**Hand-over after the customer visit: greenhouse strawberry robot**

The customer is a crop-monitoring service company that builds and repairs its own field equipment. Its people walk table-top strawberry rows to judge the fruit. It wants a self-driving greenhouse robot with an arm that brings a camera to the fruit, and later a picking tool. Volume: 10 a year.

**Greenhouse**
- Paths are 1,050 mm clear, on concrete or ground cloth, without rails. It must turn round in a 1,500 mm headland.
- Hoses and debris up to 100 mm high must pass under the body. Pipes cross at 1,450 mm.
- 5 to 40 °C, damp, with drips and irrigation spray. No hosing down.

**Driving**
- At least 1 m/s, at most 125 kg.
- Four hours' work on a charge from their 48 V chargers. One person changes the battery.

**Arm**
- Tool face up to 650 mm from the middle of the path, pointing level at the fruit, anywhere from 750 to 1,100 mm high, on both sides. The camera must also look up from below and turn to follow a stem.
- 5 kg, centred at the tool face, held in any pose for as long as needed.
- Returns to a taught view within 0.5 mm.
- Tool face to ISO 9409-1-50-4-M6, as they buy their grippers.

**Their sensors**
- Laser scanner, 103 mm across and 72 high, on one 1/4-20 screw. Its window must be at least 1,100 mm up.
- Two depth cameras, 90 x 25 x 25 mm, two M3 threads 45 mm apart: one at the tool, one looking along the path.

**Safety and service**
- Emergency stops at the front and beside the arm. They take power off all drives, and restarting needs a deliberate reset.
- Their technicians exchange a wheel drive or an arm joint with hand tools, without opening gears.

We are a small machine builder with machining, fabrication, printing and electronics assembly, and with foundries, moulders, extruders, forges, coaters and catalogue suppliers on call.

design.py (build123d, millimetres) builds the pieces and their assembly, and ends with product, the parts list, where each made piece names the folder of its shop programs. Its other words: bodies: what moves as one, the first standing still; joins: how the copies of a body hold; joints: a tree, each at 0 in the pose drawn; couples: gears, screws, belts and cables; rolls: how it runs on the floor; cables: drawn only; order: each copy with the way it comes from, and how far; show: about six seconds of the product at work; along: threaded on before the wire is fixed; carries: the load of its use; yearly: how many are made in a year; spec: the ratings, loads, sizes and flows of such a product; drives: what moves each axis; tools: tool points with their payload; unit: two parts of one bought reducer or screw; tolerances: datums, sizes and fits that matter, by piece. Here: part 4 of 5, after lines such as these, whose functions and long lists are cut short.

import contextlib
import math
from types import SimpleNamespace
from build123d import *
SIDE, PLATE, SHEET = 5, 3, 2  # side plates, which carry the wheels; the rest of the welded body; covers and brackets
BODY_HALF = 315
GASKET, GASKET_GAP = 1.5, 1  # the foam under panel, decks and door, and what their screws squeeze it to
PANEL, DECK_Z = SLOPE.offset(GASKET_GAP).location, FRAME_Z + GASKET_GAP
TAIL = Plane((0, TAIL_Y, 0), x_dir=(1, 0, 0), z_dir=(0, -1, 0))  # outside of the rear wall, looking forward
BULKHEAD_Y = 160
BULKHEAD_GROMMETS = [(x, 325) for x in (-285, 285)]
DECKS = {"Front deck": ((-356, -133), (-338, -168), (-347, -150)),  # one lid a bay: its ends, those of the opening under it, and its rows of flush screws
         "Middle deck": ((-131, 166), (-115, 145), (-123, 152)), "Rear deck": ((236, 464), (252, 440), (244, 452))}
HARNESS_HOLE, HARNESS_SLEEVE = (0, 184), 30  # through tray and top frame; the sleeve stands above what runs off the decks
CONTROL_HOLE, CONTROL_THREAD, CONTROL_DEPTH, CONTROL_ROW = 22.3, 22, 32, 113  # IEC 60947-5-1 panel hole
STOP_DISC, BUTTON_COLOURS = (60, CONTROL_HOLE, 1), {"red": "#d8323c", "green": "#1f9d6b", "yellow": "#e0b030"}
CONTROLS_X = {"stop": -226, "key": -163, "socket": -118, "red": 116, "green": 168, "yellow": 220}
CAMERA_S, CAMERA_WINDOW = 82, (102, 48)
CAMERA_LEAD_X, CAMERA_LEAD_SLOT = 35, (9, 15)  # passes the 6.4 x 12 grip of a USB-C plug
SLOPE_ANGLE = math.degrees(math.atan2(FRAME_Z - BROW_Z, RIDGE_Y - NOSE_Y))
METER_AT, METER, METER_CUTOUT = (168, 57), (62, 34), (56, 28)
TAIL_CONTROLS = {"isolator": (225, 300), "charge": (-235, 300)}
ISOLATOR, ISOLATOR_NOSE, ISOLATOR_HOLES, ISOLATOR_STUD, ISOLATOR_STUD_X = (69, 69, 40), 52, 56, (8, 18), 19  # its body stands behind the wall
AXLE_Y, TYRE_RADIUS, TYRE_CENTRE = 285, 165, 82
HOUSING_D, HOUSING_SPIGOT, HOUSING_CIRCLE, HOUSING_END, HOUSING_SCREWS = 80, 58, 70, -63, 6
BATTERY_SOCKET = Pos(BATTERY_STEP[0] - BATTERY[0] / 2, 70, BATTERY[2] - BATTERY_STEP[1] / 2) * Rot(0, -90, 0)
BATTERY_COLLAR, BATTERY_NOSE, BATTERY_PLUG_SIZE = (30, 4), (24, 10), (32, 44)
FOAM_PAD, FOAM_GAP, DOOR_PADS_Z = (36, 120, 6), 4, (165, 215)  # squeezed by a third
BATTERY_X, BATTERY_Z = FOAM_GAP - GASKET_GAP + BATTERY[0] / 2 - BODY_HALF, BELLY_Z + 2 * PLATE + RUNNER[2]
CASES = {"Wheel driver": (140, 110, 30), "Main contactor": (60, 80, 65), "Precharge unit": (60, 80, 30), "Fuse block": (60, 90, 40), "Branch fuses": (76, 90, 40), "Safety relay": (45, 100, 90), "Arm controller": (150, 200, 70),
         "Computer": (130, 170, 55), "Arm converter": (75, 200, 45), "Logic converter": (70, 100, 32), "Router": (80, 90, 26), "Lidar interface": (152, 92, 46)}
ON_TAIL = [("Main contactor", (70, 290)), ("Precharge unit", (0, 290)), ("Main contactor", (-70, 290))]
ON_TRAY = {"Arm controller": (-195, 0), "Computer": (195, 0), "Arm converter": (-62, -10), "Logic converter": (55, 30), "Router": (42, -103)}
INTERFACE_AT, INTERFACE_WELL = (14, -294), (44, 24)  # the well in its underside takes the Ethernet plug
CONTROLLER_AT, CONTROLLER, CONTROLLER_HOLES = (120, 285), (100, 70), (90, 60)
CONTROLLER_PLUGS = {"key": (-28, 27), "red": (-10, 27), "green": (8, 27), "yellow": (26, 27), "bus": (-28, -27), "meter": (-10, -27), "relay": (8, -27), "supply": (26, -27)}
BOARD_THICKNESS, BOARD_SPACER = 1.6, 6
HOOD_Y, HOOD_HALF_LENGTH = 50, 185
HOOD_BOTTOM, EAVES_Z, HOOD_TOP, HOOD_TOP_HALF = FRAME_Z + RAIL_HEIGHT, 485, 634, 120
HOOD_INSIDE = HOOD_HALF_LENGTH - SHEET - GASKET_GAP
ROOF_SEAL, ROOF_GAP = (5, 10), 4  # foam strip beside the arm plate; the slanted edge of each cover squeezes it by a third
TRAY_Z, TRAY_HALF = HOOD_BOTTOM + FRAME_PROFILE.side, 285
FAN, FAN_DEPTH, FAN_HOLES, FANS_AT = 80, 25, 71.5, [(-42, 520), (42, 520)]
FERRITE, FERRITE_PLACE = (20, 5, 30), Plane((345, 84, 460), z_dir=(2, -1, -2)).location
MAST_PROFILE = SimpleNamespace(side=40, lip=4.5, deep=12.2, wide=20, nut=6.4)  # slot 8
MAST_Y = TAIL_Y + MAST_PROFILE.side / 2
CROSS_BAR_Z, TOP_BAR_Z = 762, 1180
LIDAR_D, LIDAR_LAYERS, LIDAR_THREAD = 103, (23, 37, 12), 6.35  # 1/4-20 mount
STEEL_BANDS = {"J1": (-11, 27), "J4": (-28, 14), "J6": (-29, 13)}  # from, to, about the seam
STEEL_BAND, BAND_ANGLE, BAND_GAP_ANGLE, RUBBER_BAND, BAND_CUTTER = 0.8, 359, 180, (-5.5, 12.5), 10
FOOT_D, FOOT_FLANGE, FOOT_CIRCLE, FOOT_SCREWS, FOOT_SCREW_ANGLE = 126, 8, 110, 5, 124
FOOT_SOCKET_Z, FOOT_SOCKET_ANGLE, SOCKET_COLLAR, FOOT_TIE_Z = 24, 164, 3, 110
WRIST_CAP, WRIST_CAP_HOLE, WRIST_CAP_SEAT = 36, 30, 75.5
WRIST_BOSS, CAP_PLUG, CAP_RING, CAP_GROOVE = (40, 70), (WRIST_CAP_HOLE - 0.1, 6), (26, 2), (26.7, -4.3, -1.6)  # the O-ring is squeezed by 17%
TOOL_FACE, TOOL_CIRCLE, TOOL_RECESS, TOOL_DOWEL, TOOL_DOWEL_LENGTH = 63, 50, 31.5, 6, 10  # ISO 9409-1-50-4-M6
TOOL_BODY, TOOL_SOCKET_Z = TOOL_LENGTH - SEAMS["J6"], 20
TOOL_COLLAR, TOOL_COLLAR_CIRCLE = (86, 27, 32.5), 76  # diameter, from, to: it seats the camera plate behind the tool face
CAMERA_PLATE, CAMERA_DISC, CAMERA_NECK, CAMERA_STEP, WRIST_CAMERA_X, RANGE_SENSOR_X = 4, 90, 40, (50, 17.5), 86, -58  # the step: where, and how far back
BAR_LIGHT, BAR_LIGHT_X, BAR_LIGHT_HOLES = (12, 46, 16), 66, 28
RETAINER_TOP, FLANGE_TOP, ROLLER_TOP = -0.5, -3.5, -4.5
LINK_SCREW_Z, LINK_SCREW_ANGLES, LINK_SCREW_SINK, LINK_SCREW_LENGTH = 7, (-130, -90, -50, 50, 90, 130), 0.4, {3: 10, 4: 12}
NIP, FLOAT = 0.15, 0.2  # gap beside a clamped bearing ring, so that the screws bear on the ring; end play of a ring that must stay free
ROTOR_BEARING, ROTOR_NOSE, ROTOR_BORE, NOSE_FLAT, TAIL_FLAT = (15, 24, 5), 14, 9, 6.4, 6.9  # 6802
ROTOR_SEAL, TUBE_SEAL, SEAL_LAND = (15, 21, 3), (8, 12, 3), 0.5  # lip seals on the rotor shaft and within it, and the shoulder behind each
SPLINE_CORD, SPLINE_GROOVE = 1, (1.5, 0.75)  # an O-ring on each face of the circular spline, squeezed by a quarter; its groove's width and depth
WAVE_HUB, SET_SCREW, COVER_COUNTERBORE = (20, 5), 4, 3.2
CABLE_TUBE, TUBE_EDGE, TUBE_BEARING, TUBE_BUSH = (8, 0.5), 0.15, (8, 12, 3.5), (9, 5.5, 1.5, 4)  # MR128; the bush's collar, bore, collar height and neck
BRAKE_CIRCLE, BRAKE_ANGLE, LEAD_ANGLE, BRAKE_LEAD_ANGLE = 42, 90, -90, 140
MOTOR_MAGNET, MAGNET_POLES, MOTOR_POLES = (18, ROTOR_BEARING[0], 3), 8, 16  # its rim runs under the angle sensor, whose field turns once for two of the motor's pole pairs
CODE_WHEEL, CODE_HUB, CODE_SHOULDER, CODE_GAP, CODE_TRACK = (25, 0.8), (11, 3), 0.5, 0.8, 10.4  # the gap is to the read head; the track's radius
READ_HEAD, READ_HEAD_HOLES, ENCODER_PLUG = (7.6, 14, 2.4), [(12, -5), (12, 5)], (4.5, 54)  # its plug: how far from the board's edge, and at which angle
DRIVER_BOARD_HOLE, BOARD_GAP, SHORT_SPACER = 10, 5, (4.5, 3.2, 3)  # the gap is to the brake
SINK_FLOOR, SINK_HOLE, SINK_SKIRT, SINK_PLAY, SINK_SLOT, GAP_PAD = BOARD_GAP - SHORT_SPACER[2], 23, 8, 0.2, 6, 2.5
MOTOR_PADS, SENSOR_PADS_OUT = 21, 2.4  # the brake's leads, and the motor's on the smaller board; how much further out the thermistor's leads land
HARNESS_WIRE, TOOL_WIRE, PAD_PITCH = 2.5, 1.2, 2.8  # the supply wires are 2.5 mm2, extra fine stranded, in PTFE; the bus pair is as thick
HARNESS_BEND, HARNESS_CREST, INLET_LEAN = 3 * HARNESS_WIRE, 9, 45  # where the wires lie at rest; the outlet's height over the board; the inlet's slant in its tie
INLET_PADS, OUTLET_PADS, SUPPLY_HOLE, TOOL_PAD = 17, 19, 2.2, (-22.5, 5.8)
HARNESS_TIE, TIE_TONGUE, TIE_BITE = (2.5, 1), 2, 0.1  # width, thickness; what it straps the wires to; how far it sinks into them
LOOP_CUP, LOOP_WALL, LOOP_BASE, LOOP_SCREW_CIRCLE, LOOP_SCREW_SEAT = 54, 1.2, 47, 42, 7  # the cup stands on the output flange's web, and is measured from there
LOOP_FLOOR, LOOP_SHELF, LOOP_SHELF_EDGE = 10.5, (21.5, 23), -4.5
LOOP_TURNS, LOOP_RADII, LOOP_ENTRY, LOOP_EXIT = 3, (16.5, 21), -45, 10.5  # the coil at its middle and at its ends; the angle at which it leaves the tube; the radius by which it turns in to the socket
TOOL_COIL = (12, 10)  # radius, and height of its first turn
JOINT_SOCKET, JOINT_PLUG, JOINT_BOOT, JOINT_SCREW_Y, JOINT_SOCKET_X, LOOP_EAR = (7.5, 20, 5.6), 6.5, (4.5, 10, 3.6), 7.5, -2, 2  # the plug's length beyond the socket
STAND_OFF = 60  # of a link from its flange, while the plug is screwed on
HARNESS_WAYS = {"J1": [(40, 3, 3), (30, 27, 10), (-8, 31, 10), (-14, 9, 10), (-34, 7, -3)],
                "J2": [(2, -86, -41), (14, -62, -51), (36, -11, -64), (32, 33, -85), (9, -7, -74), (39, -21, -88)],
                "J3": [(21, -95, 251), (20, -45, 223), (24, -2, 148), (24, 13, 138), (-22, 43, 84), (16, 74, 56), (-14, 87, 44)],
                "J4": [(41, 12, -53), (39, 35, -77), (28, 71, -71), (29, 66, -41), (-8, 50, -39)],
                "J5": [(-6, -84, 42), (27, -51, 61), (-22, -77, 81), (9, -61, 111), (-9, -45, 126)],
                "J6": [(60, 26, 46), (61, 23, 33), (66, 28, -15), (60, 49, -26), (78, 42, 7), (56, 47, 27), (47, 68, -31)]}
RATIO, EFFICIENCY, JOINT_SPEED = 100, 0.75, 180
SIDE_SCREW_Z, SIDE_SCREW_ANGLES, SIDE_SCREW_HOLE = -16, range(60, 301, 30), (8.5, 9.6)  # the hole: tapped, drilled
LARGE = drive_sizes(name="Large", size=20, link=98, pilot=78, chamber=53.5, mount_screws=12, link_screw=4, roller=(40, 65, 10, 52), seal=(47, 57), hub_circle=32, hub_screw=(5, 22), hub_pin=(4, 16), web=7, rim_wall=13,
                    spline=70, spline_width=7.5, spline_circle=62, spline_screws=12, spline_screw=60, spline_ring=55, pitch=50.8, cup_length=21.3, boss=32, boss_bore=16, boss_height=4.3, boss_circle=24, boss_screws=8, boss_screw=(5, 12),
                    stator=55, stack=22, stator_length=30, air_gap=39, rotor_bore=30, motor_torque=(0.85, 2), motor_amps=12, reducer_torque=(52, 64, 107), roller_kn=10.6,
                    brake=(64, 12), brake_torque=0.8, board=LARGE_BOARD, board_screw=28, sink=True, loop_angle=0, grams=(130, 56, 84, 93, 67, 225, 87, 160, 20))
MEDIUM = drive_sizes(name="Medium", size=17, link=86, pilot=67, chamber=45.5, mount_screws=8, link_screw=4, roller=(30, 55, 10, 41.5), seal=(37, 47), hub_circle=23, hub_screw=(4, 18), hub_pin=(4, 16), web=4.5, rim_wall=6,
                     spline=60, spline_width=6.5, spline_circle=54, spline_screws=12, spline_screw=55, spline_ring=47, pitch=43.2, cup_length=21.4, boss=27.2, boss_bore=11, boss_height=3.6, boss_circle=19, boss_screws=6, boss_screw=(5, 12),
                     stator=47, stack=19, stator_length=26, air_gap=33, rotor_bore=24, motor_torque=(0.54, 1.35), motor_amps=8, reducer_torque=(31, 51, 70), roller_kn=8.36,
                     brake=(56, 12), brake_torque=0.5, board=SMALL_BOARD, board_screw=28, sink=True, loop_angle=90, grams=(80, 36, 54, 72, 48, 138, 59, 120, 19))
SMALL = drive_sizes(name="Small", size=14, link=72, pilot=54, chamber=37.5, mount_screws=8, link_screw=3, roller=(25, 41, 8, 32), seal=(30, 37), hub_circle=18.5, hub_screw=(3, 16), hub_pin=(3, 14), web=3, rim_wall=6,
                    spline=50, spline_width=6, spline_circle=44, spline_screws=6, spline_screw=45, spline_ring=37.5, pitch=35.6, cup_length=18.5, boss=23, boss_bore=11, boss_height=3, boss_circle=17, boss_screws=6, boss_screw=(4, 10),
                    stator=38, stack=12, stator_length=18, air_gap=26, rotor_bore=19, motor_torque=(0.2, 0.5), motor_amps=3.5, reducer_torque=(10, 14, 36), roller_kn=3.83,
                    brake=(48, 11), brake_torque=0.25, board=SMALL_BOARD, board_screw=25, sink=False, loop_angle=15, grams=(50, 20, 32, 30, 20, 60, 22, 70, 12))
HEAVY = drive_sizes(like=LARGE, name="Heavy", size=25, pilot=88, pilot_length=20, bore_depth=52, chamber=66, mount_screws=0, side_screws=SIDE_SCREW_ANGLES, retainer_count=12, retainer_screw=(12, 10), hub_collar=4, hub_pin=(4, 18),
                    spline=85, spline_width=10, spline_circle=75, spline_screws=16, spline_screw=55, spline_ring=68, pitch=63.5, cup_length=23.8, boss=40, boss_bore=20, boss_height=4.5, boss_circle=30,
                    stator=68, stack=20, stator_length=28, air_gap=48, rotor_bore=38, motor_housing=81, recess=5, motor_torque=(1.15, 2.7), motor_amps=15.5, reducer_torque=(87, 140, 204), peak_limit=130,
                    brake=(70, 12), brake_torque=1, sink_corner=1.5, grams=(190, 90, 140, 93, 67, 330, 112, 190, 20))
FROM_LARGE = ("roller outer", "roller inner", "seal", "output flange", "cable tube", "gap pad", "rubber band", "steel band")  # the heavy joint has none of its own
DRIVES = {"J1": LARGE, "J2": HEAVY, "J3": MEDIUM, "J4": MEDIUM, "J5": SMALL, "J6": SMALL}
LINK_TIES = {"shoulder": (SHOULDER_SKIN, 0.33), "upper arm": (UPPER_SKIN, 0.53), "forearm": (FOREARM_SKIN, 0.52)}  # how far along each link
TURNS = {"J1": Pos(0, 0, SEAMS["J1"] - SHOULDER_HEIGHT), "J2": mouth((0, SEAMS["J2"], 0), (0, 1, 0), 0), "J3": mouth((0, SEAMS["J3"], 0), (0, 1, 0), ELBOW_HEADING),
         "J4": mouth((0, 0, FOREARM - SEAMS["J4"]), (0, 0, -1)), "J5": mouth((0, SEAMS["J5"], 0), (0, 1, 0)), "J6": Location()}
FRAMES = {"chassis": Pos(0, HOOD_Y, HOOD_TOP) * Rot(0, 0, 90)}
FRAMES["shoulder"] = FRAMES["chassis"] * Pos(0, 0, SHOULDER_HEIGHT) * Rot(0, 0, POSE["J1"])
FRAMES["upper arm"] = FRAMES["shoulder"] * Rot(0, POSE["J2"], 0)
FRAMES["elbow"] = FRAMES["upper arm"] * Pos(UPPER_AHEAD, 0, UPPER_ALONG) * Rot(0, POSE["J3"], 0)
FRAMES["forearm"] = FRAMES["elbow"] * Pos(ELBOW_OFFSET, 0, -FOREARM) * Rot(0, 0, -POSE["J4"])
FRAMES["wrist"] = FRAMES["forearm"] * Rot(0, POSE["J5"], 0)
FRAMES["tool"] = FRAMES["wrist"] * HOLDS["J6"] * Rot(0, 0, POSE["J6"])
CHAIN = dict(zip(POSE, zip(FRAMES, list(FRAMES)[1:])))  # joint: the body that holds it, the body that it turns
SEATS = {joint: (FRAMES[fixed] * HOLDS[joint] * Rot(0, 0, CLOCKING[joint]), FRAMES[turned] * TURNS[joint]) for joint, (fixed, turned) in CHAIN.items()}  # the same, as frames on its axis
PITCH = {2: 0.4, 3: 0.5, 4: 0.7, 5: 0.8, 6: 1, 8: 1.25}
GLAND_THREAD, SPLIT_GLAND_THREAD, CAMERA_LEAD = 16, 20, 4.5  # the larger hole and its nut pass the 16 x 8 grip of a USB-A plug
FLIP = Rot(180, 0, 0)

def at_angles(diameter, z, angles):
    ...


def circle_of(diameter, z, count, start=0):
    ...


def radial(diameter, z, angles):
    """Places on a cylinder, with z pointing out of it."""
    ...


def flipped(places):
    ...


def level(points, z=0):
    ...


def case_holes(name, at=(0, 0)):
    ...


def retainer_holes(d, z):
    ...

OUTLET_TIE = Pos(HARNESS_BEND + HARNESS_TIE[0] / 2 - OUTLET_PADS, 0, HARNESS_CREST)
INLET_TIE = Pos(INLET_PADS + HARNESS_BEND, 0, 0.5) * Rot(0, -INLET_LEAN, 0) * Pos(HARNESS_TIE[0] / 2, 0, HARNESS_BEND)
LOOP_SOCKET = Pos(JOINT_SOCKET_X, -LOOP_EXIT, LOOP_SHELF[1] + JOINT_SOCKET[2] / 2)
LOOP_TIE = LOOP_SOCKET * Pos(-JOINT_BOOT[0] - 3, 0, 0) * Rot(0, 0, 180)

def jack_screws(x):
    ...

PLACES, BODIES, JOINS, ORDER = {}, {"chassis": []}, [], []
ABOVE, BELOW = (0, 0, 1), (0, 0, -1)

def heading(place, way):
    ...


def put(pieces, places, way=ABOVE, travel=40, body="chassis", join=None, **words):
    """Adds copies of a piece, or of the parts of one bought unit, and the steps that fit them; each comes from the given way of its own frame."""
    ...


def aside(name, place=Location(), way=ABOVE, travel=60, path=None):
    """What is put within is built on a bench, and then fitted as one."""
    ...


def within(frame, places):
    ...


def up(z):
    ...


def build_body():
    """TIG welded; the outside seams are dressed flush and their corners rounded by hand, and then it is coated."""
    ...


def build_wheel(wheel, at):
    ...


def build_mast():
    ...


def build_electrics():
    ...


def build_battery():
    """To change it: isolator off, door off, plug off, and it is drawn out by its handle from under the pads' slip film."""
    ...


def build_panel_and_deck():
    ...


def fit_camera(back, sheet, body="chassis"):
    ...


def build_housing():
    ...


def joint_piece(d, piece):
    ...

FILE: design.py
def build_cartridge(joint):
    """The gear half, the motor half, then brake, encoders and driver: a closed unit."""
    d, (fixed, turned), rotor = DRIVES[joint], CHAIN[joint], joint + " rotor"
    held, output = SEATS[joint]
    name = lambda piece: joint_piece(d, piece)
    bearing = ["Rotor bearing outer", "Rotor bearing inner"]
    put(name("gear housing"), held, body=fixed)
    put([name("roller outer"), name("roller inner")], held, body=[fixed, turned])
    with aside(joint + " retainer", held):
        retainer = put(name("retainer"), held, body=fixed)
        put(name("seal"), held * up(ROLLER_TOP), body=fixed, join=(retainer, "press"))
    put(f"Countersunk screw M3x{d.retainer_screw[0]}", within(held, retainer_holes(d, RETAINER_TOP)), body=fixed)
    with aside(joint + " cup", held, BELOW, 140):
        hub = put(name("output hub"), output, body=turned)
        put(name("hub pin") if d in (SMALL, HEAVY) else "Hub pin", within(output, at_angles(d.hub_circle, d.cup_face + FLOAT, d.pin_angles)), body=turned, join=(hub, "press"))
        tube = put(name("cable tube"), output, BELOW, body=turned, join=(hub, "press"))
        cup = put(name("flexspline"), output, BELOW, 100, turned)
        put("Cap screw M{}x{}".format(*d.boss_screw), within(output, flipped(circle_of(d.boss_circle, d.cup_face - d.boss_height, d.boss_screws))), body=turned)
    put(name("spline ring"), held * up(d.spline_seat + SPLINE_GROOVE[1] / 2), BELOW, 80, fixed)
    put(name("circular spline"), held, BELOW, 80, fixed)
    with aside(joint + " motor", held, BELOW, 110):
        housing = put(name("motor housing"), held, body=fixed)
        front = put(bearing, held * up(d.motor_wall), BELOW, body=[fixed, rotor])
        with aside(joint + " shaft", held, BELOW, 80):  # pressed in while the seal's seat is empty: through it a sleeve backs the bearing's inner ring
            shaft = put(name("rotor shaft"), held, body=rotor)
            magnets = put(name("rotor"), held, ABOVE, 60, rotor, (shaft, "glue"))
            put("Tube seal", held * up(d.rotor_tip) * FLIP, BELOW, 15, rotor, (shaft, "press"))
        put("Rotor seal", held * up(d.spline_back) * FLIP, BELOW, 25, fixed, (housing, "press"))  # greased, over the shaft's nose
        stator = put(name("stator"), held, BELOW, 60, fixed, (housing, "glue"))
        with aside(joint + " cover", held, BELOW):
            cover = put(name("motor cover"), held, body=fixed)
            put("Lead bush", within(held, at_angles(2 * d.lead_radius, d.cover_back, [LEAD_ANGLE])), body=fixed, join=(cover, "glue"))
            rear = put(bearing, held * up(d.cover_front - ROTOR_BEARING[2]), body=[fixed, rotor])
        JOINS.extend([[front[0], housing, "press"], [rear[0], cover, "press"], [front[1], shaft, "press"], [rear[1], shaft, "press"]])
        cam = put(name("wave generator"), held, body=rotor, join=(shaft, "press"))
        put("Set screw M3x4", within(held, radial(2 * (NOSE_FLAT + SET_SCREW), d.spline_seat + WAVE_HUB[1] / 2, [0])), travel=10, body=rotor)
        put(name("spline ring"), held * up(d.spline_back - SPLINE_GROOVE[1] / 2), travel=25, body=fixed)
    put(f"Cap screw M3x{d.spline_screw}", within(held, flipped(circle_of(d.spline_circle, d.cover_back + COVER_COUNTERBORE, d.spline_screws))), travel=65, body=fixed)
    steady = put(["Tube bearing outer", "Tube bearing inner"], held * up(d.rotor_tail), BELOW, body=[rotor, turned])
    JOINS.extend([[steady[0], shaft, "glue"], [steady[1], tube, "press"]])
    put([name("brake body"), name("brake disc")], held * up(d.cover_back), BELOW, body=[fixed, rotor])
    put("Motor magnet", held * up(d.rotor_tail), BELOW, body=rotor, join=(shaft, "glue"))
    build_driver(joint, tube)
    return SimpleNamespace(stator=stator, rotor=magnets, cam=cam, cup=cup, tube=tube)


def behind_board(joint):
    """The frame of a driver board's parts, on its rear face."""
    return SEATS[joint][0] * up(DRIVES[joint].board_back) * FLIP


def loop_place(joint):
    return SEATS[joint][1] * up(DRIVES[joint].web) * Rot(0, 0, DRIVES[joint].loop_angle)


def build_driver(joint, tube):
    """Three screws hold brake, heat sink, board and harness guide, metal on metal."""
    d, (fixed, turned), (held, output), rear = DRIVES[joint], CHAIN[joint], SEATS[joint], behind_board(joint)
    if d.sink:
        with aside(joint + " heat sink", held, BELOW):
            sink = put(f"{d.name} heat sink", held, body=fixed)
            put(joint_piece(d, "gap pad"), held * up(d.brake_back - SINK_FLOOR) * FLIP, travel=15, body=fixed, join=(sink, "glue"))
    put("Short spacer" if d.sink else "Driver spacer", within(held, circle_of(BRAKE_CIRCLE, d.board_front, 3, BRAKE_ANGLE)), BELOW, body=fixed)
    with aside(joint + " board", rear):
        put(d.board.name, rear * up(-BOARD_THICKNESS), body=fixed)
        put("Read head", rear, body=fixed)
        put("Cap screw M2x4", within(rear, flipped(level(READ_HEAD_HOLES, -BOARD_THICKNESS))), travel=15, body=fixed)
    put("Code wheel", output * up(d.tube_end), BELOW, body=turned, join=(tube, "glue"))
    with aside(joint + " guide", rear):
        guide = put("Harness guide", rear, body=fixed)
        put("Short spacer", within(rear, circle_of(BRAKE_CIRCLE, 0, 3, -BRAKE_ANGLE)), BELOW, 10, fixed, (guide, "press"))
    put(f"Cap screw M3x{d.board_screw}", within(rear, circle_of(BRAKE_CIRCLE, SHORT_SPACER[2], 3, -BRAKE_ANGLE)), body=fixed)
    for tie, place in (("Harness tie", INLET_TIE), ("Tool lead tie" if joint == "J6" else "Harness tie", OUTLET_TIE)):
        put(tie, rear * place, body=fixed, join=(guide, "tie"), in_place="tied")


def build_module(joint, link):
    """On the bench, the cartridge slides into its link, its inlet lead drawn through ahead of it. With output flange, coil and socket on, the joint is run before it goes onto the arm."""
    d, (fixed, turned) = DRIVES[joint], CHAIN[joint]
    (held, output), loop = SEATS[joint], loop_place(joint)
    link = put(link, FRAMES[fixed], body=fixed)
    with aside(joint + " cartridge", held, travel=125):
        parts = build_cartridge(joint)
    if d.side_screws:
        put("Cartridge screw", within(held, radial(d.link - 2 * LINK_SCREW_SINK, SIDE_SCREW_Z, d.side_screws)), travel=20, body=fixed)
    else:
        put("Countersunk screw M3x12", within(held, circle_of(d.mount_circle, RETAINER_TOP, d.mount_screws)), body=fixed)
    put(joint_piece(d, "output flange"), output, body=turned)
    put("Cap screw M{}x{}".format(*d.hub_screw), within(output, at_angles(d.hub_circle, d.web, d.hub_angles)), body=turned)
    if joint == "J6":
        put("Tube bush", output * up(d.tube_top), body=turned, join=(parts.tube, "press"))
    else:
        cup = put("Loop cup", loop, body=turned)
        put("Cap screw M3x10", within(loop, circle_of(LOOP_SCREW_CIRCLE, LOOP_SCREW_SEAT, 2)), body=turned)
        put("Joint socket", loop * LOOP_SOCKET, travel=15, body=turned)
        put("Cap screw M2x5", within(loop * LOOP_SOCKET, flipped(jack_screws(-LOOP_EAR))), travel=8, body=turned)
        put("Harness tie", loop * LOOP_TIE, body=turned, join=(cup, "tie"), in_place="tied")
    return SimpleNamespace(link=link, **vars(parts))

def close_seam(joint, link):
    """The radial screws of the link that a joint turns, and the band that hides them."""
    d, turned, output = DRIVES[joint], CHAIN[joint][1], SEATS[joint][1]
    put(f"Countersunk screw M{d.link_screw}x{LINK_SCREW_LENGTH[d.link_screw]}", within(output, radial(d.neck - 2 * LINK_SCREW_SINK, LINK_SCREW_Z, LINK_SCREW_ANGLES)), travel=20, body=turned)
    if joint in STEEL_BANDS:
        put(f"{d.name} steel band", output * Rot(0, 0, BAND_GAP_ANGLE), body=turned, join=(link, "glue"), in_place="wound")  # sprung open and closed round the link
    else:
        put(joint_piece(d, "rubber band"), output, body=turned, join=(link, "press"), in_place="threaded")  # pulled over the link, and held by its own stretch


def build_arm():
    """Module by module. Each stands off its flange while its plug is screwed on in the open seam, and is then slid home."""
    foot, parts = FRAMES["chassis"], {}
    with aside("foot module"):  # the contacts of J1's lead click into the arm socket through the foot's open underside
        parts["J1"] = build_module("J1", "Foot")
        put("Arm socket", ARM_SOCKET, travel=15)
    put("Cap screw M5x16", within(foot, circle_of(FOOT_CIRCLE, FOOT_FLANGE, FOOT_SCREWS, FOOT_SCREW_ANGLE)))
    put("Arm plug", ARM_SOCKET * up(SOCKET_COLLAR), travel=15)
    for before, joint in zip(CHAIN, list(CHAIN)[1:]):
        body, output = CHAIN[before][1], SEATS[before][1]
        put("Joint plug", loop_place(before) * LOOP_SOCKET, (1, 0, 0), 6, body)
        with aside(body + " module", output, travel=STAND_OFF):
            parts[joint] = build_module(joint, body.capitalize())
        close_seam(before, parts[joint].link)
    close_seam("J6", put("Tool flange", FRAMES["tool"], body="tool"))
    hand_hole = FRAMES["wrist"] * Pos(0, WRIST_CAP_SEAT, 0) * Rot(-90, 0, 0)
    with aside("wrist cap", hand_hole):
        cap = put("Wrist cap", hand_hole, body="wrist")
        o_ring = put("Cap ring", hand_hole * up(sum(CAP_GROOVE[1:]) / 2), body="wrist", join=(cap, "press"), in_place="threaded")
    JOINS.append([o_ring, "Wrist-1", "press"])  # the squeezed O-ring holds the cap by friction
    put("Tool socket", TOOL_SOCKET, body="tool")  # its contacts click in through the flange's open middle
    put("Tool dowel", FLANGE * Pos(TOOL_CIRCLE / 2, 0, 4 - TOOL_DOWEL_LENGTH), body="tool", join=("Tool flange-1", "press"))  # m6 in H7: a light drive fit; it stands out by 4 for the gripper's hole
    with aside("wrist camera", FLANGE):
        put("Camera plate", CAMERA_MOUNT, body="tool")
        put("Bar light", BAR_LIGHT_PLACE, body="tool")
        put("Cap screw M3x8", within(BAR_LIGHT_PLACE, flipped(circle_of(BAR_LIGHT_HOLES, -CAMERA_PLATE, 2, 90))), travel=15, body="tool")
        fit_camera(WRIST_CAMERA, CAMERA_PLATE, "tool")
        put("Range sensor", RANGE_SENSOR, body="tool")
    put("Countersunk screw M3x8", within(CAMERA_MOUNT, circle_of(TOOL_COLLAR_CIRCLE, CAMERA_PLATE, 4, 45)), body="tool")
    put("Foot tie", foot * up(FOOT_TIE_Z) * Rot(0, 0, -60), join=("Foot-1", "tie"), in_place="tied")
    put("Band tie", FRAMES["forearm"] * TURNS["J4"] * up(-7) * Rot(0, 0, 180), body="forearm", join=("Medium steel band-1", "tie"), in_place="tied")
    for link in LINK_TIES:
        put(f"{link.capitalize()} tie", FRAMES[link], body=link, join=(f"{link.capitalize()}-1", "tie"), in_place="tied")
    put("Ferrite", FERRITE_PLACE, path=[[30, 0, 30]])
    return parts


def on_bulkhead(wall, at):
    return wall * Pos(*at, PLATE) * Rot(0, 0, 180)  # terminals downward


def on_tray(name):
    return HOOD * Pos(*ON_TRAY[name], TRAY_Z + SHEET)


FRONT_WALL, LEFT_SIDE = Plane.XZ.offset(BULKHEAD_Y).location, Plane.YZ.offset(-BODY_HALF).location
REAR_WALL = Rot(0, 0, 180) * FRONT_WALL
WHEELS = {f"{end} {side} wheel": Plane((x * BODY_HALF, y, TYRE_RADIUS), x_dir=(0, 1, 0), z_dir=(x, 0, 0)).location
          for end, y in (("front", -AXLE_Y), ("rear", AXLE_Y)) for side, x in (("left", -1), ("right", 1))}
POCKET = PANEL * Pos(0, CAMERA_S - CAMERA_WINDOW[1] / 2, 0) * Rot(-SLOPE_ANGLE, 0, 0)
CONTROLS = {name: PANEL * Pos(x, CONTROL_ROW, SHEET) for name, x in CONTROLS_X.items()}
TAIL_PLACES = {name: TAIL.location * Pos(*at) * FLIP for name, at in TAIL_CONTROLS.items()}
ISOLATOR_PLACE = TAIL_PLACES["isolator"] * up(-PLATE)
CONTROLLER_PLACE = FRONT_WALL * Pos(*CONTROLLER_AT, PLATE + BOARD_SPACER)
BATTERY_PLACE, INTERFACE_PLACE = Pos(BATTERY_X, 0, BATTERY_Z), Pos(*INTERFACE_AT, DECK_Z + SHEET + GASKET_GAP)
BATTERY_PLUG = BATTERY_PLACE * BATTERY_SOCKET * up(BATTERY_COLLAR[1])
HOOD, TOP, SHELF = Pos(0, HOOD_Y, 0), Pos(0, HOOD_Y, HOOD_TOP), Pos(0, MAST_Y, TOP_BAR_Z + MAST_PROFILE.side / 2)
ARM_SOCKET = FRAMES["chassis"] * radial(LARGE.link, FOOT_SOCKET_Z, [FOOT_SOCKET_ANGLE])[0]
FLANGE, TOOL_SOCKET = FRAMES["tool"] * up(TOOL_BODY), FRAMES["tool"] * radial(SMALL.link, TOOL_SOCKET_Z, [-90])[0]
CAMERA_MOUNT = FRAMES["tool"] * up(TOOL_COLLAR[2])
WRIST_CAMERA, RANGE_SENSOR = CAMERA_MOUNT * Pos(WRIST_CAMERA_X, 0, CAMERA_PLATE - CAMERA_STEP[1]) * Rot(0, 0, 90), CAMERA_MOUNT * Pos(RANGE_SENSOR_X, 0, CAMERA_PLATE)
BAR_LIGHT_PLACE = CAMERA_MOUNT * Pos(BAR_LIGHT_X, 0, CAMERA_PLATE - CAMERA_STEP[1])

build_body()
for wheel_name, wheel_place in WHEELS.items():
    build_wheel(wheel_name, wheel_place)
build_mast()
build_electrics()
build_battery()
build_panel_and_deck()
build_housing()
JOINT_PARTS = build_arm()


# ================================================================ cables: the corners of each way
CABLES = []
RED_WIRE, BLACK_WIRE, DATA_WIRE = "red rubber", "black rubber", "grey rubber"
PAIR = ((-0.8, RED_WIRE), (0.8, BLACK_WIRE))
HARNESS = {1: RED_WIRE, 0: DATA_WIRE, -1: BLACK_WIRE}  # lanes, side by side; the bus pair is drawn as one wire


def on(place, *points, body="chassis"):
    return [(body, (place * Pos(*point)).position) for point in points]


def via(*points, body="chassis"):
    return on(Location(), *points, body=body)


def cable(d, *runs, finish=BLACK_WIRE, radius=3.4):
    """A cable along straight runs; its corners are rounded to so many diameters, or as far as the runs allow."""
    corners = [corner for run in runs for corner in run]
    legs = [b[1] - a[1] for a, b in zip(corners, corners[1:])]
    turns = [0, *[math.tan(math.radians(one.get_angle(two) / 2)) for one, two in zip(legs, legs[1:])], 0]
    largest = [leg.length / max(one + two, 1e-6) for leg, one, two in zip(legs, turns, turns[1:])]
    setbacks = [turn * min(radius * d, before, after) for turn, before, after in zip(turns, [0, *largest], [*largest, 0])]
    through = []
    for (start, end), leg, first, last in zip(zip(corners, corners[1:]), legs, setbacks, setbacks[1:]):
        way = leg.normalized()
        through.append([start[0], list(start[1] + way * first), list(way)])
        if leg.length - first - last > 0.5:
            through.append([end[0], list(end[1] - way * last), list(way)])
    CABLES.append({"d": d, "finish": finish, "through": through})


def port(name, x, reach=30, copy=0):
    """Out of a boxed unit's terminals."""
    _, long, high = CASES[name]
    return on(PLACES[name][copy], (x, long / 2 + 5, high / 2), (x, long / 2 + 5 + reach, high / 2))


def contacts(place, reach=25, x=0):
    """Out of the back of a 22 mm control."""
    return on(place, (x, 0, -CONTROL_DEPTH), (x, 0, -CONTROL_DEPTH - reach))


def stud(side, reach):
    """From a stud of the isolator."""
    tip = -ISOLATOR[2] - ISOLATOR_STUD[1]
    return on(ISOLATOR_PLACE, (side * ISOLATOR_STUD_X, 0, tip), (side * ISOLATOR_STUD_X, 0, tip - reach))


def header(x, y, reach=25):
    """Out of a plug of the base controller."""
    return on(CONTROLLER_PLACE, (x, y, BOARD_THICKNESS), (x, y, BOARD_THICKNESS + reach))


def forward(side, dx, dz, start=215, end=-215):
    """Through the grommets of both bulkheads."""
    x, z = BULKHEAD_GROMMETS[side > 0]
    return via((x + dx, start, z + dz), (x + dx, end, z + dz))


def downward(dx, dy, start=450, end=335):
    """From the housing into the rear bay."""
    return via((HARNESS_HOLE[0] + dx, HARNESS_HOLE[1] + dy, start), (HARNESS_HOLE[0] + dx, HARNESS_HOLE[1] + dy, end))


def back(run):
    return run[::-1]


def wire_power():
    for dx, x, finish in ((-5, 18, RED_WIRE), (5, 10, BLACK_WIRE)):  # the loop lets the plug be drawn out of the doorway
        plug, y = (BATTERY_PLUG * Pos(0, BATTERY_NOSE[0] / 2, 28 + dx)).position, 135 - dx
        loop = via(tuple(plug), (plug.X, y, plug.Z), (plug.X, y, 170 - dx), (-150 + dx, y, 170 - dx), (-150 + dx, y, 330))
        cable(7, loop, back(forward(1, dx, 5, 200, y)), via((285 + dx, 200, 172 - dx)), back(port("Fuse block", x, 63 + dx)), finish=finish)
    cable(7, port("Fuse block", 2, 40), via((157, 240, 195), (157, 240, 300)), back(stud(-1, 60)), finish=RED_WIRE)
    cable(7, stud(1, 35), via((190, 400, 205)), back(port("Main contactor", -17, 40)), finish=RED_WIRE)
    cable(7, port("Main contactor", 17, 50), back(port("Main contactor", -17, 50, copy=1)), finish=RED_WIRE)
    cable(7, port("Main contactor", 17, 40, copy=1), via((-29, 345, 185)), back(port("Branch fuses", 26, 50)), finish=RED_WIRE)
    cable(5, port("Main contactor", -10, 25), via((80, 330, 220), (143, 250, 215)), back(port("Fuse block", -12, 20)), finish=RED_WIRE)
    cable(2.5, port("Precharge unit", 18, 14), back(port("Main contactor", -10, 14, copy=1)), finish=RED_WIRE)
    cable(2.5, port("Precharge unit", 12, 26), back(port("Main contactor", 10, 26, copy=1)), finish=RED_WIRE)
    cable(7, port("Fuse block", -6, 85), back(port("Branch fuses", 16, 85)))
    cable(8, contacts(TAIL_PLACES["charge"], 40, -3), via((-232, 232, 300), (-232, 232, 200), (110, 232, 200)), back(port("Fuse block", -18, 35)))
    cable(8, port("Branch fuses", -12, 70), back(port("Wheel driver", 55, 60, copy=1)))
    cable(8, port("Branch fuses", -2, 95), via((-290, 215, 145)), forward(-1, -5, 4), via((-290, -215, 160)), back(port("Wheel driver", 55, 65)))
    cable(8, port("Branch fuses", -24, 45), via((-79, 240, 190), (-6, 240, 285)), back(downward(-6, 0, 440, 335)), back(port("Arm converter", 0, 42)))
    cable(8, port("Arm converter", -20, 38), back(port("Arm controller", 55, 32)))
    for k, (wheel, place) in enumerate(WHEELS.items()):
        inward = 1 if wheel.startswith("front") else -1
        cable(8, port("Wheel driver", inward * (-15, -35)[k % 2], 60, copy=k // 2), on(place, (inward * 60, 0, HOUSING_END - 125), (inward * 28.5, 0, HOUSING_END - 125)))
    cable(5, port("Fuse block", -21, 20), via((30, 176, 215)), back(downward(2, -7, 440, 260)), back(port("Logic converter", -14, 40)))
    cable(4, port("Logic converter", 24, 40), back(port("Computer", -52, 35)))
    cable(3, port("Logic converter", 17, 20), via((97, 155, 440), (97, 25, 440)), back(port("Router", 28, 20)))
    for k, (x, z) in enumerate(FANS_AT):
        for lane, finish in PAIR:
            cable(1.5, port("Logic converter", 3 + 7 * k + lane, 30), on(HOOD * Pos(x + lane, HOOD_INSIDE - FAN_DEPTH / 2, z - FAN / 2), (0, 0, -20), (0, 0, 0)), finish=finish)
    cable(4, port("Logic converter", -5, 30), downward(8, -2, 428, 350), via((200, 200, 350)), forward(1, 0, -3, 200), back(header(*CONTROLLER_PLUGS["supply"], 45)))


def wire_controls():
    cable(4, contacts(PLACES["Stop body"][1], 100), downward(8, 4, 465, 345), via((210, 265, 345), (215, 265, 200)), back(port("Safety relay", -10, 30)))
    cable(4, contacts(CONTROLS["stop"]), via((-226, -345, 280), (279, -345, 280)), back(forward(1, -7, -4, 225, -250)), via((278, 225, 185)), back(port("Safety relay", 10, 35)))
    cable(4, port("Safety relay", 0, 14), via((205, 330, 212)), back(port("Main contactor", -3, 33)))
    cable(4, port("Safety relay", 5, 14), via((215, 335, 222), (110, 395, 222), (-40, 395, 222)), back(port("Main contactor", -3, 23, copy=1)))
    cable(2.5, port("Precharge unit", 6, 20), back(port("Main contactor", 3, 20, copy=1)))
    cable(2.5, port("Main contactor", 6.5, 32, copy=1), via((-45, 330, 218), (-30, 262, 300)), back(downward(-8, 6, 452, 322)), back(port("Arm converter", 18, 30)))
    cable(3, contacts(TAIL_PLACES["charge"], 60, 5), via((-200, 350, 235), (195, 350, 235), (195, 275, 208)), back(port("Safety relay", -13, 12)))
    cable(3, contacts(CONTROLS["yellow"], 40, 5), back(forward(1, 5, -8, 232, -270)), via((290, 232, 176)), back(port("Safety relay", 13, 44)))
    cable(3, port("Safety relay", -8, 55), via((60, 218, 165), (-90, 218, 165)), back(port("Wheel driver", 20, 60, copy=1)))
    cable(3, port("Safety relay", 7, 52), via((280, 215, 168)), forward(1, -5, -8.5, 215, -205), via((200, -230, 215), (-100, -230, 205)), back(port("Wheel driver", -46, 20)))
    cable(3, port("Safety relay", -2, 22), via((190, 262, 198), (190, 262, 325), (30, 225, 325)), back(downward(3.5, -1, 490, 325)), back(port("Arm controller", -12, 29)))
    cable(3, port("Safety relay", -5, 45), via((292, 208, 185)), forward(1, 7, -4, 208), back(header(*CONTROLLER_PLUGS["relay"], 45)))
    for name in ("key", *BUTTON_COLOURS):
        cable(3, contacts(CONTROLS[name]), back(header(*CONTROLLER_PLUGS[name], 60)))
    meter = PANEL * Pos(*METER_AT, SHEET)
    for lane, finish in PAIR:
        x, y = CONTROLLER_PLUGS["meter"]
        cable(1.5, on(meter, (lane, 0, -14), (lane, 0, -25)), via((METER_AT[0] + lane, -380, 285)), back(header(x + lane, y, 60)), finish=finish)
    cable(4, header(*CONTROLLER_PLUGS["bus"]), via((0, -195, 205)), back(port("Wheel driver", -58, 20)), finish=DATA_WIRE)
    cable(4, port("Wheel driver", 35, 25), via((-278, -200, 200)), back(forward(-1, 7, 4, 200, -200)), via((-278, 200, 200)), back(port("Wheel driver", -58, 25, copy=1)), finish=DATA_WIRE)
    cable(4, port("Wheel driver", 42, 25, copy=1), back(downward(-3, 8, 460, 200)), back(port("Computer", -42, 55)), finish=DATA_WIRE)
    for k, start in enumerate((on(PLACES["Camera body"][0], (-CAMERA_LEAD_X, 0, 0), (-CAMERA_LEAD_X, 0, -40)), contacts(CONTROLS["socket"]))):
        cable(3.5, start, back(forward(-1, -3 + 6 * k, -6, 210, -260)), via((-150, 210, 350)), back(downward(3 - 3 * k, 8 - 6 * k, 470 + 6 * k, 350)), back(port("Computer", -32 + 10 * k, 55)), finish=DATA_WIRE)
    cable(4, on(INTERFACE_PLACE, (0, 0, INTERFACE_WELL[1]), (0, 0, -30)), back(forward(1, 0, -9, 215, -294)), via((255, 215, 345)), back(downward(-3, -8, 455, 342)), via((10, 25, 455)), back(port("Router", -26, 22)), finish=DATA_WIRE)
    cable(4, port("Router", 16, 18), via((115, 25, 445), (115, 170, 470)), back(port("Computer", -12, 30)), finish=DATA_WIRE)
    cable(4, port("Router", -14, 18), via((-20, 25, 475), (-150, 185, 490)), back(port("Arm controller", 0, 30)), finish=DATA_WIRE)
    cable(3, on(PLACES["Antenna"][0], (0, 0, -10), (0, 0, -90)), via((47, 17, 500)), back(port("Router", 5, 20)))


WRIST_LOOP = [(-415, 85, 1245), (-450, 200, 1175), (-420, 140, 1090)]  # 480 from the camera to the tie on the forearm, for J5 and J6
ELBOW_LOOP = [(-195, 20, 1145), (-230, 140, 1160), (-240, 235, 1075), (-155, 220, 1025)]  # 565 between the ties on band and upper arm, for J3 and J4
J2_LOOP = [(70, 95, 1030), (85, 260, 985), (62, 135, 890)]  # 410 between the ties on upper arm and shoulder
J1_LOOP = [(62, 76, 875), (48, 78, 800), (18, 145, 790), (-12, 235, 870), (-28, 305, 790), (-15, 240, 680), (20, 135, 795), (44, 82, 785), (46, 80, 725)]  # 520 of slack behind the column, between the ties on shoulder and foot


def wire_outside():
    """The loop to the arm's plug, the lidar's lead, and the wrist camera's lead under the ties."""
    glands, (split_gland,) = PLACES["Gland"], PLACES["Split gland"]
    through = lambda gland, inside, outside: on(gland, (0, 0, -inside), (0, 0, -8), (0, 0, 25), (0, 0, outside))
    cable(9, port("Arm controller", 30, 32), via((-165, 187, 540)), through(glands[1], 94, 52), via((-58, -116, 686), (-104, -150, 634), (-166, -150, 655), (-150, -84, 682), (-78, -100, 652)),
          on(ARM_SOCKET, (0, 0, 68), (0, 0, SOCKET_COLLAR + 40)), radius=6)
    cable(5, on(PLACES["Lidar base"][0], (0, LIDAR_D / 2, 12), (0, LIDAR_D / 2 + 25, 12)), via((-14, 545, 1150), (10, 540, 1040), (60, 530, 920), (100, 530, 880), (95, 530, 720), (150, 300, 640), (280, 130, 528)),
          on(FERRITE_PLACE, *[(0, 0, z) for z in (-35, -15, 15, 35)]), via((360, 90, 405), (330, 100, 372), (388, 100, 372), (392, 74, 424)),
          back(through(glands[2], 35, 40))[1:], via((280, 74, 490)), through(glands[0], 100, 42), via((14, -148, 676), (28, -148, 625), (58, -143, 569), (80, -145, 500), (78, -170, 420)),
          on(INTERFACE_PLACE, (60, 90, 25), (60, CASES["Lidar interface"][1] / 2, 25)), radius=12)
    cable(CAMERA_LEAD, on(WRIST_CAMERA, (CAMERA_LEAD_X, 0, 0), (CAMERA_LEAD_X, 0, -25), body="tool"), via(WRIST_LOOP[0], body="wrist"), via(*WRIST_LOOP[1:], body="forearm"),
          on(FRAMES["forearm"], (-48, -100, 40), (-42, -50, 62), (-44, 10, 60), (10, 20, 80), (-46, 20, 125), (-52, 0, 185), body="forearm"),
          via(*ELBOW_LOOP[:3], body="elbow"), via(ELBOW_LOOP[3], body="upper arm"), on(FRAMES["upper arm"], (30, -80, 150), (-44, -40, 180), body="upper arm"),
          via(*J2_LOOP[:2], body="upper arm"), via(J2_LOOP[2], *J1_LOOP[:4], body="shoulder"), via(*J1_LOOP[4:]),
          via((78, 30, 672), (180, 0, 602), (330, 0, 525), (385, -10, 480), (380, -70, 430)), back(through(split_gland, 30, 40))[1:], via((285, 170, 445)), back(port("Computer", 45, 30)), radius=12)


def ribbon(corners, first, last):
    """For each corner of a way, the direction across its three wires: first at the start, and turning evenly to last at the end."""
    sides, side = [], first
    for (_, before), (_, here), (_, after) in zip([corners[0], *corners], corners, [*corners[1:], corners[-1]]):
        way = sum((leg.normalized() for leg in (here - before, after - here) if leg.length), Vector()).normalized()
        side = (side - way * side.dot(way)).normalized()
        sides.append((side, way))
    twist, steps = side.get_signed_angle(last, way), len(corners) - 1
    return [side.rotate(Axis((0, 0, 0), way), twist * k / steps) for k, (side, way) in enumerate(sides)]


def wire_inlet(joint, source):
    """From the board's pads through its tie and the link, to the back of the plug before it. source: that plug's frame, with x along its wires and y across them."""
    fixed, rear = CHAIN[joint][0], behind_board(joint)
    tie, reach = rear * INLET_TIE, HARNESS_BEND * math.tan(math.radians(INLET_LEAN / 2)) + HARNESS_TIE[0] / 2
    way = on(tie, (reach + 1, 0, 0), body=fixed) + on(FRAMES[fixed], *HARNESS_WAYS[joint], body=fixed) + on(source, (HARNESS_BEND + 0.2, 0, 0), body=fixed)
    sides = ribbon(on(tie, (0, 0, 0)) + way + on(source, (0, 0, 0)), Vector(heading(tie, (0, 1, 0))), Vector(heading(source, (0, 1, 0))))[1:-1]
    for lane, finish in HARNESS.items():
        y = lane * HARNESS_WIRE
        cable(HARNESS_WIRE, on(rear, (INLET_PADS, lane * PAD_PITCH, 0), body=fixed), on(tie, (-reach, y, 0), body=fixed), [(body, point + side * y) for (body, point), side in zip(way, sides)],
              on(source, (0, y, 0), body=fixed), finish=finish, radius=3)


def in_tube(lane, wire):
    """Where a wire lies in the cable tube, seen from behind, if it leaves toward -x."""
    return (0.45 if lane else -0.4) * wire, lane * wire / 2


def through_tube(joint, lane, wire, crest, mouth):
    """A wire from the outlet's tie, over the bell mouth and through the tube to the frame of its other mouth; the three twist round each other on the way."""
    (fixed, turned), rear, (x, y), bend = CHAIN[joint], behind_board(joint), in_tube(lane, wire), 3 * wire
    end = (rear.inverse() * mouth * Pos(x, -y, 0)).position
    twist = Vector(x, y).get_signed_angle(Vector(end.X, end.Y), Vector(ABOVE))
    inside = [corner for k in range(5) for corner in on(rear * Rot(0, 0, twist * k / 4), (x, y, end.Z * (k + 1) / 6), body=fixed if k < 3 else turned)]
    return on(rear, (x, y, crest), (x, y, crest - bend), body=fixed) + inside + on(mouth, (x, -y, -bend), (x, -y, 0), body=turned)


def coil(lane, wire, radii, rise):
    """The corners of a wire that comes up the axis, and is wound round it from -x to -x, tighter in the middle; its last half turn climbs to the height of rise."""
    middle, ends = (radius - lane * wire for radius in radii)
    steps, swing, corners = 6, 0.76 * ends, []
    for x, y in ((-swing, -in_tube(lane, wire)[1]), (-swing, swing - ends * math.sqrt(2))):
        corners.append(Vector(x, y).rotate(Axis.Z, LOOP_ENTRY))
    for k in range(steps * LOOP_TURNS):
        t, opening, closing = (k + 0.5) / steps, max(1 - 2 * k / steps, 0), max(1 - 2 * (steps * LOOP_TURNS - 1 - k) / steps, 0)
        radius, z = middle + (ends - middle) * (opening + closing), (wire + 0.3) * t
        corners.append(Vector(-radius / math.cos(math.pi / steps), 0, z + (rise - z) * closing).rotate(Axis.Z, 360 * t))
    return corners


def wire_outlet(joint):
    """From the board's pads through tie and tube, and round the coil to the socket: about 500 between its two ties."""
    (fixed, turned), rear, low = CHAIN[joint], behind_board(joint), LOOP_FLOOR + HARNESS_WIRE / 2 + 0.3
    floor, socket = loop_place(joint) * up(low), LOOP_SOCKET.position - Vector(0, 0, low)
    for lane, finish in HARNESS.items():
        y = lane * HARNESS_WIRE
        cable(HARNESS_WIRE, on(rear, (-OUTLET_PADS, lane * PAD_PITCH, 0), (-OUTLET_PADS, y, HARNESS_CREST - HARNESS_BEND), (-OUTLET_PADS, y, HARNESS_CREST), body=fixed),
              through_tube(joint, lane, HARNESS_WIRE, HARNESS_CREST, floor * Rot(0, 0, LOOP_ENTRY)),
              on(floor, *coil(lane, HARNESS_WIRE, LOOP_RADII, socket.Z), (y - LOOP_RADII[1], socket.Y + y, socket.Z), (socket.X - JOINT_BOOT[0], socket.Y + y, socket.Z), body=turned), finish=finish, radius=10)


def wire_tool():
    """On the last board, thin wires go from the fused pad, the minus and the bus through the tube, and round a coil in the tool flange to its socket."""
    rear, floor, crest = behind_board("J6"), FRAMES["tool"] * up(TOOL_COIL[1]), HARNESS_CREST - (HARNESS_WIRE - TOOL_WIRE) / 2
    for lane, finish in HARNESS.items():
        pad, y = TOOL_PAD if finish == RED_WIRE else (-OUTLET_PADS, lane * PAD_PITCH), lane * TOOL_WIRE
        cable(TOOL_WIRE, on(rear, (*pad, 0), (*pad, crest), (OUTLET_TIE.position.X - 3, y, crest), body="wrist"), through_tube("J6", lane, TOOL_WIRE, crest, floor * Rot(0, 0, LOOP_ENTRY)),
              on(floor, *coil(lane, TOOL_WIRE, (TOOL_COIL[0], TOOL_COIL[0]), TOOL_SOCKET_Z - TOOL_COIL[1]), body="tool"),
              on(FRAMES["tool"], (y - TOOL_COIL[0], -7, TOOL_SOCKET_Z), (y, -15, TOOL_SOCKET_Z), body="tool"), on(TOOL_SOCKET, (0, y, -8), body="tool"), finish=finish, radius=10)

def wire_arm():
    """Each board has two pigtails: the inlet runs through its link to the plug on the joint before, the outlet through the cable tube to the joint's own socket. It feeds its own motor and brake, and reads the stator's thermistor and the read head."""
    source = ARM_SOCKET * up(-6) * Rot(0, 90, 0)
    for joint, (fixed, turned) in CHAIN.items():
        d, held, rear = DRIVES[joint], SEATS[joint][0], behind_board(joint)
        wire_inlet(joint, source)
        if joint == "J6":
            wire_tool()
        else:
            wire_outlet(joint)
        source = loop_place(joint) * LOOP_SOCKET * Pos(JOINT_SOCKET[0] + JOINT_PLUG + JOINT_BOOT[0], 0, 0)
        leads, pads = held * Rot(0, 0, LEAD_ANGLE), d.board.motor_pads
        for phase, finish in enumerate((RED_WIRE, BLACK_WIRE, "blue rubber"), -1):
            x, y = d.lead_radius + math.cos(math.radians(120 * phase)), math.sin(math.radians(120 * phase))
            cable(1.6, on(leads, (x, y, d.cover_front + 1), (x, y, d.cover_back - 2), (pads, phase * d.board.pad_pitch, d.board_front), body=fixed), finish=finish)
        for side in (-1, 1):
            x, y = d.lead_radius + 0.75, side * 1.3
            cable(0.7, on(leads, (x, y, d.cover_front + 1), (x, y, d.cover_back - 2), (pads + SENSOR_PADS_OUT, side * d.board.pad_pitch / 2, d.board_front), body=fixed), finish="white rubber")
        for lane, finish in PAIR:
            cable(1, on(held * Rot(0, 0, BRAKE_LEAD_ANGLE), (MOTOR_PADS, lane, d.brake_back), (MOTOR_PADS, lane, d.board_front), body=fixed), finish=finish)
        plug = rear * Rot(0, 0, ENCODER_PLUG[1]) * Pos(d.board.diameter / 2 - ENCODER_PLUG[0], 0, READ_HEAD[2] / 2)
        cable(1.5, on(rear * Pos(CODE_TRACK, READ_HEAD[1] / 2, READ_HEAD[2] / 2), (0, 0, 0), (0, 3, 0), body=fixed), on(plug, (-5, 0, 0), (-2, 0, 0), body=fixed), finish=DATA_WIRE)
    cable(2, on(TOOL_SOCKET, (0, 0, 1.5), (0, 0, 14), body="tool"), on(BAR_LIGHT_PLACE, (0, -40, BAR_LIGHT[2] / 2), (0, -BAR_LIGHT[1] / 2 + 1, BAR_LIGHT[2] / 2), body="tool"))
    cable(2, on(TOOL_SOCKET, (1, 0, 1.5), (1, 0, 10), body="tool"), on(RANGE_SENSOR, (15, -40, -22), (0, 0, -22), (0, 0, -10), body="tool"))


wire_power()
wire_controls()
wire_outside()
wire_arm()


# ================================================================ what each piece is
BLUE, WHITE, BLACK, GREY, ALUMINIUM = "#1565c0 paint", "white paint", "#1e2126 paint", "#8a8d90 paint", "aluminium"
SHEET_METAL, BAR, PROFILE = "aluminium 5052-H32", "aluminium 6061-T6", "aluminium 6063-T6"
PIECES = {}


def made(material, finish, *names, **more):
    PIECES.update({name: {"folder": name.lower().replace(" ", "_"), "material": material, "finish": finish, **more} for name in names})


def bought(name, sold_as, finish=None, material=None, grams=None, **more):
    PIECES[name] = {key: value for key, value in {"bought": sold_as, "finish": finish, "material": material, "grams": grams, **more}.items() if value}


def thread(male, d, start, end, at=(0, 0), pitch=None):
    return [{"male": male, "d": d, "pitch": pitch or PITCH[d], "from": [*at, start], "to": [*at, end]}]


def copies(name, piece):
    return [Compound.cast(piece.wrapped.Moved(place.wrapped)) for place in PLACES[name]]


made(SHEET_METAL, BLUE, "Left side plate", "Right side plate", "Battery door", "Tub", "Bumper channel", "Mast channel", "Top frame", "Front bulkhead", "Rear bulkhead")
made(SHEET_METAL, WHITE, *DECKS, "Control panel")
made(SHEET_METAL, BLACK, "Housing front", "Housing rear", "Left cover", "Right cover", "Joining plate", "Cover rib")
made(SHEET_METAL, ALUMINIUM, "Battery tray", "Battery strap", "Equipment tray", "Camera plate")
made(PROFILE, BLACK, "Lower post", "Upper post", "Cross bar", "Top bar")
made(PROFILE, ALUMINIUM, "Cross beam", "Upright")
made(BAR, GREY, "Deck rail")
made(BAR, BLACK, "Arm plate", "Lidar shelf")
made(BAR, WHITE, "Foot")
made(BAR, ALUMINIUM, "Battery runner", "Bearing housing", "Bearing spacer", "Tool flange")
made("steel C45", "zinc steel", "Axle", "Wheel hub")
made("aluminium A356", WHITE, "Shoulder", "Upper arm", "Elbow", "Forearm", "Wrist")
made("acetal (POM)", "white plastic", "Wrist cap")
made("ASA", "black plastic", "Sample cup")
made("PA12", "white plastic", "Camera bracket", "Harness guide", "Loop cup")
made("foam", "light grey rubber", "Door gasket", "Panel gasket", "Housing gasket", "Interface gasket", *[name + " gasket" for name in DECKS])
made("FR4", "green plastic", "Controller board", "Driver board", "Large driver board")

for size in (LARGE, MEDIUM, SMALL, HEAVY):
    prefix, grams = size.name + " ", iter(size.grams)
    made(BAR, ALUMINIUM, *[prefix + name for name in ("gear housing", "motor housing", "motor cover")])
    made("aluminium 7075-T6", ALUMINIUM, *[prefix + name for name in ("retainer", "output hub", "output flange", "rotor shaft")])
    made("stainless steel 304", "stainless steel", prefix + "cable tube")
    if size.sink:
        made(BAR, ALUMINIUM, prefix + "heat sink")
        bought(prefix + "gap pad", "thermal gap pad {} x {} x {}, very soft silicone, 3 W/mK".format(size.board.gap_pad[0], size.board.gap_pad[2] - size.board.gap_pad[1], GAP_PAD), "light grey rubber", "silicone")
    bought(prefix + "spline ring", f"ORING {size.spline_ring}x{SPLINE_CORD}", "black rubber", "rubber NBR")
    made("stainless steel 304", "stainless steel", prefix + "steel band", flexible=True)
    for part in ("circular spline", "flexspline", "wave generator"):
        set_screw = [{"male": False, "d": 3, "pitch": PITCH[3], "from": [WAVE_HUB[0] / 2, 0, size.spline_seat + WAVE_HUB[1] / 2], "to": [ROTOR_NOSE / 2, 0, size.spline_seat + WAVE_HUB[1] / 2]}]
        bought(prefix + part, f"strain wave reducer, high-torque hollow-shaft cup set size {size.size}, {RATIO} to 1, " + "{} N m at 2000 rpm, {} N m average, {} N m peak".format(*size.reducer_torque), "steel", "steel", next(grams), threads=part == "wave generator" and set_screw)
    for part in ("roller outer", "roller inner"):
        bought(prefix + part, "crossed roller bearing {} x {} x {}, preloaded, ".format(*size.roller) + f"{size.roller_kn} kN", "steel", "steel", next(grams))
    for part, finish in (("stator", "copper"), ("rotor", "steel")):
        bought(prefix + part, f"frameless torque motor {size.stator} x {size.stack}, bore {size.rotor_bore}, " + "{} N m, {} N m peak, ".format(*size.motor_torque)
               + f"24 V, {MOTOR_POLES} poles, rated {size.motor_amps} A at 3000 rpm, with a thermistor in its winding", finish, "steel", next(grams))
    for part in ("brake body", "brake disc"):
        bought(prefix + part, f"spring-applied friction disc brake {size.brake_torque} N m, for emergency stops from 3000 rpm, 24 V 5 W, bore 15, " + "{} x {}".format(*size.brake), "blackened steel", "steel", next(grams))
    bought(prefix + "seal", "rotary shaft seal {} x {} x 4, nbr".format(*size.seal), "black rubber", "rubber NBR")
    bought(prefix + "rubber band", f"flat silicone cover band {size.link} x 18", "white rubber", "silicone")
for part in FROM_LARGE:
    del PIECES[f"{HEAVY.name} {part}"]

for part in ("outer", "inner"):
    bought("Rotor bearing " + part, "BEARING 6802")
    bought("Wheel bearing " + part, "BEARING 6005")
    bought("Tube bearing " + part, "miniature ball bearing MR128-ZZ, {} x {} x {}".format(*TUBE_BEARING), "steel", "steel")
for name, seal in (("Rotor seal", ROTOR_SEAL), ("Tube seal", TUBE_SEAL)):
    bought(name, "single-lip sealing ring {} x {} x {}, nbr, for grease, to 10 m/s".format(*seal), "black rubber", "rubber NBR")
bought("Motor magnet", "encoder ring magnet {} x {} x {}, {} poles on its face, neodymium N35SH".format(*MOTOR_MAGNET, MAGNET_POLES), "nickel", "steel")
ENCODER_KIT = "reflective absolute kit encoder, 17 bit, 3.3 V 0.1 W, SPI"
bought("Code wheel", "code wheel 25 with aluminium hub for an 8 mm shaft, of a " + ENCODER_KIT, ALUMINIUM, ALUMINIUM)
bought("Read head", "read head with lead and JST SH plug, of a " + ENCODER_KIT, "black plastic", "PC", 1, threads=[hole for at in READ_HEAD_HOLES for hole in thread(False, 2, 0, READ_HEAD[2], at)])
JOINT_CONNECTOR = "mixed-layout cable connector, Datamate Mix-Tek pattern, keyed, 2 solder contacts of 40 A and 2 signal, M2 jack screws, potted back"
for name, male, start in (("Joint socket", False, 0), ("Joint plug", True, JOINT_SOCKET[0] - 3)):
    bought(name, f"{name.split()[1]} of a {JOINT_CONNECTOR}", "black plastic", "PPS-GF40", 4,
           threads=[{"male": male, "d": 2, "pitch": PITCH[2], "from": [JOINT_SOCKET[0], side * JOINT_SCREW_Y, 0], "to": [start, side * JOINT_SCREW_Y, 0]} for side in (-1, 1)])
for name, length in (("Short spacer", SHORT_SPACER[2]), ("Driver spacer", BOARD_GAP)):
    bought(name, f"brass round spacer M3 x {length}, plain, outside {SHORT_SPACER[0]}", "brass", "brass")
bought("Board spacer", "aluminium round spacer M3 x 6, plain, outside 6", ALUMINIUM, ALUMINIUM)
bought("Lead bush", "insulating cable bush 4.6 x 3.8 x 6.5, nylon", "white plastic", "PA6")
bought("Tube bush", "push-in cable bush for a 7 mm bore, nylon", "white plastic", "PA6")
bought("Cap ring", "ORING {}x{}".format(*CAP_RING), "black rubber", "rubber NBR")
for name in ("Harness tie", "Tool lead tie"):
    bought(name, "cable tie 2.5 x 100, heat-stabilised nylon, 80 N", "black plastic", "PA6", flexible=True)
bought("Tyre", "pneumatic wheel 13 x 5.00-6, turf tread, steel rim, 4 bolts on 75, 200 kg", "#2a2826 rubber", "rubber", 2600)
bought("Rim", PIECES["Tyre"]["bought"], GREY, "steel", 1200)
bought("Wheel seal", "rotary shaft seal 40 x 52 x 7, nbr", "black rubber", "rubber NBR")
for part, grams in (("case", 2830), ("shaft", 70)):
    bought("Gearmotor " + part, "brushless planetary gear motor 48 V 400 W, 40 to 1, 40 N m, with encoder and power-off brake", "blackened steel", "steel", grams)
bought("Hub key", "parallel key DIN6885 A 8 x 7 x 40, steel C45", "steel", "steel")
bought("Axle washer", "shaft end washer 8.4 x 34 x 4, steel", "zinc steel", "steel")
bought("Foam pad", "self-adhesive foam pad {} x {} x {}, soft closed-cell EPDM with a slip film".format(*FOAM_PAD), "black rubber", "foam")
bought("Roof seal", "self-adhesive foam sealing strip {} x {}, closed-cell EPDM".format(*ROOF_SEAL), "black rubber", "foam")
BATTERY_THREAD = [list((BATTERY_SOCKET * up(BATTERY_COLLAR[1] + z)).position) for z in (0, BATTERY_NOSE[1])]
bought("Battery", "lithium iron phosphate pack 48 V 30 Ah, with its own 80 A fuse, protection board, thermistor, handle and touch-proof socket", "dark grey plastic", "ABS", 13000,
       threads=[{"male": True, "d": BATTERY_NOSE[0], "pitch": 1.5, "from": BATTERY_THREAD[0], "to": BATTERY_THREAD[1]}])
bought("Battery plug", "touch-proof keyed cable plug with screw ring, 2 poles, 58 V 80 A", "orange plastic", "PA6", 70, threads=thread(False, BATTERY_NOSE[0], 0, BATTERY_NOSE[1], pitch=1.5))
SCREWED_FROM_BEHIND = {"Lidar interface", *dict(ON_TAIL)}
for name, sold_as, finish, grams in (
        ("Wheel driver", "dual brushless motor driver 48 V, 2 x 20 A, standby 1.5 W, CAN, with brake outputs and quick-stop input", BLACK, 450),
        ("Main contactor", "DC contactor 48 V 100 A with mirror contact and auxiliary NO contact, coil 12 V 2 W", "black plastic", 400),
        ("Precharge unit", "precharge module 58 V, 22 ohm 50 W, whose contact closes at 90% of the supply", ALUMINIUM, 150),
        ("Fuse block", "fuse block with minus bar 58 V: main 80 A, 15 A, 10 A", "black plastic", 220),
        ("Branch fuses", "fuse block with minus bar 58 V: 2 x 30 A, 20 A", "black plastic", 240),
        ("Safety relay", "two-channel safety relay 12 V 2 W, monitored manual reset, feedback loop, 3 instant contacts and 2 delayed by 0.5 s", "yellow plastic", 230),
        ("Arm controller", "six-axis arm controller 24 V 15 W, output limited to 20 A and fused at 25 A, with quick-stop input, brake resistor, Ethernet, CAN", ALUMINIUM, 1600),
        ("Computer", "passively cooled computer 12 V 45 W, USB 3, Ethernet, CAN", BLACK, 1400),
        ("Arm converter", "DC converter 48 V to 24 V, 600 W, soft start, remote enable input, off while that is open, standby 0.5 W", ALUMINIUM, 900),
        ("Logic converter", "DC converter 48 V to 12 V, 120 W, with fused outputs", ALUMINIUM, 320),
        ("Router", "wireless router with four-port PoE switch and antenna socket, 12 V 15 W", "black plastic", 250),
        ("Lidar interface", "lidar interface box, powered over Ethernet by a socket in its underside, 12 V out", "#2b2d31 plastic", 350)):
    bought(name, sold_as, finish, "ABS" if "plastic" in finish else ALUMINIUM, grams, threads=name in SCREWED_FROM_BEHIND and [hole for at in case_holes(name) for hole in thread(False, 4, 0, 9, at)])
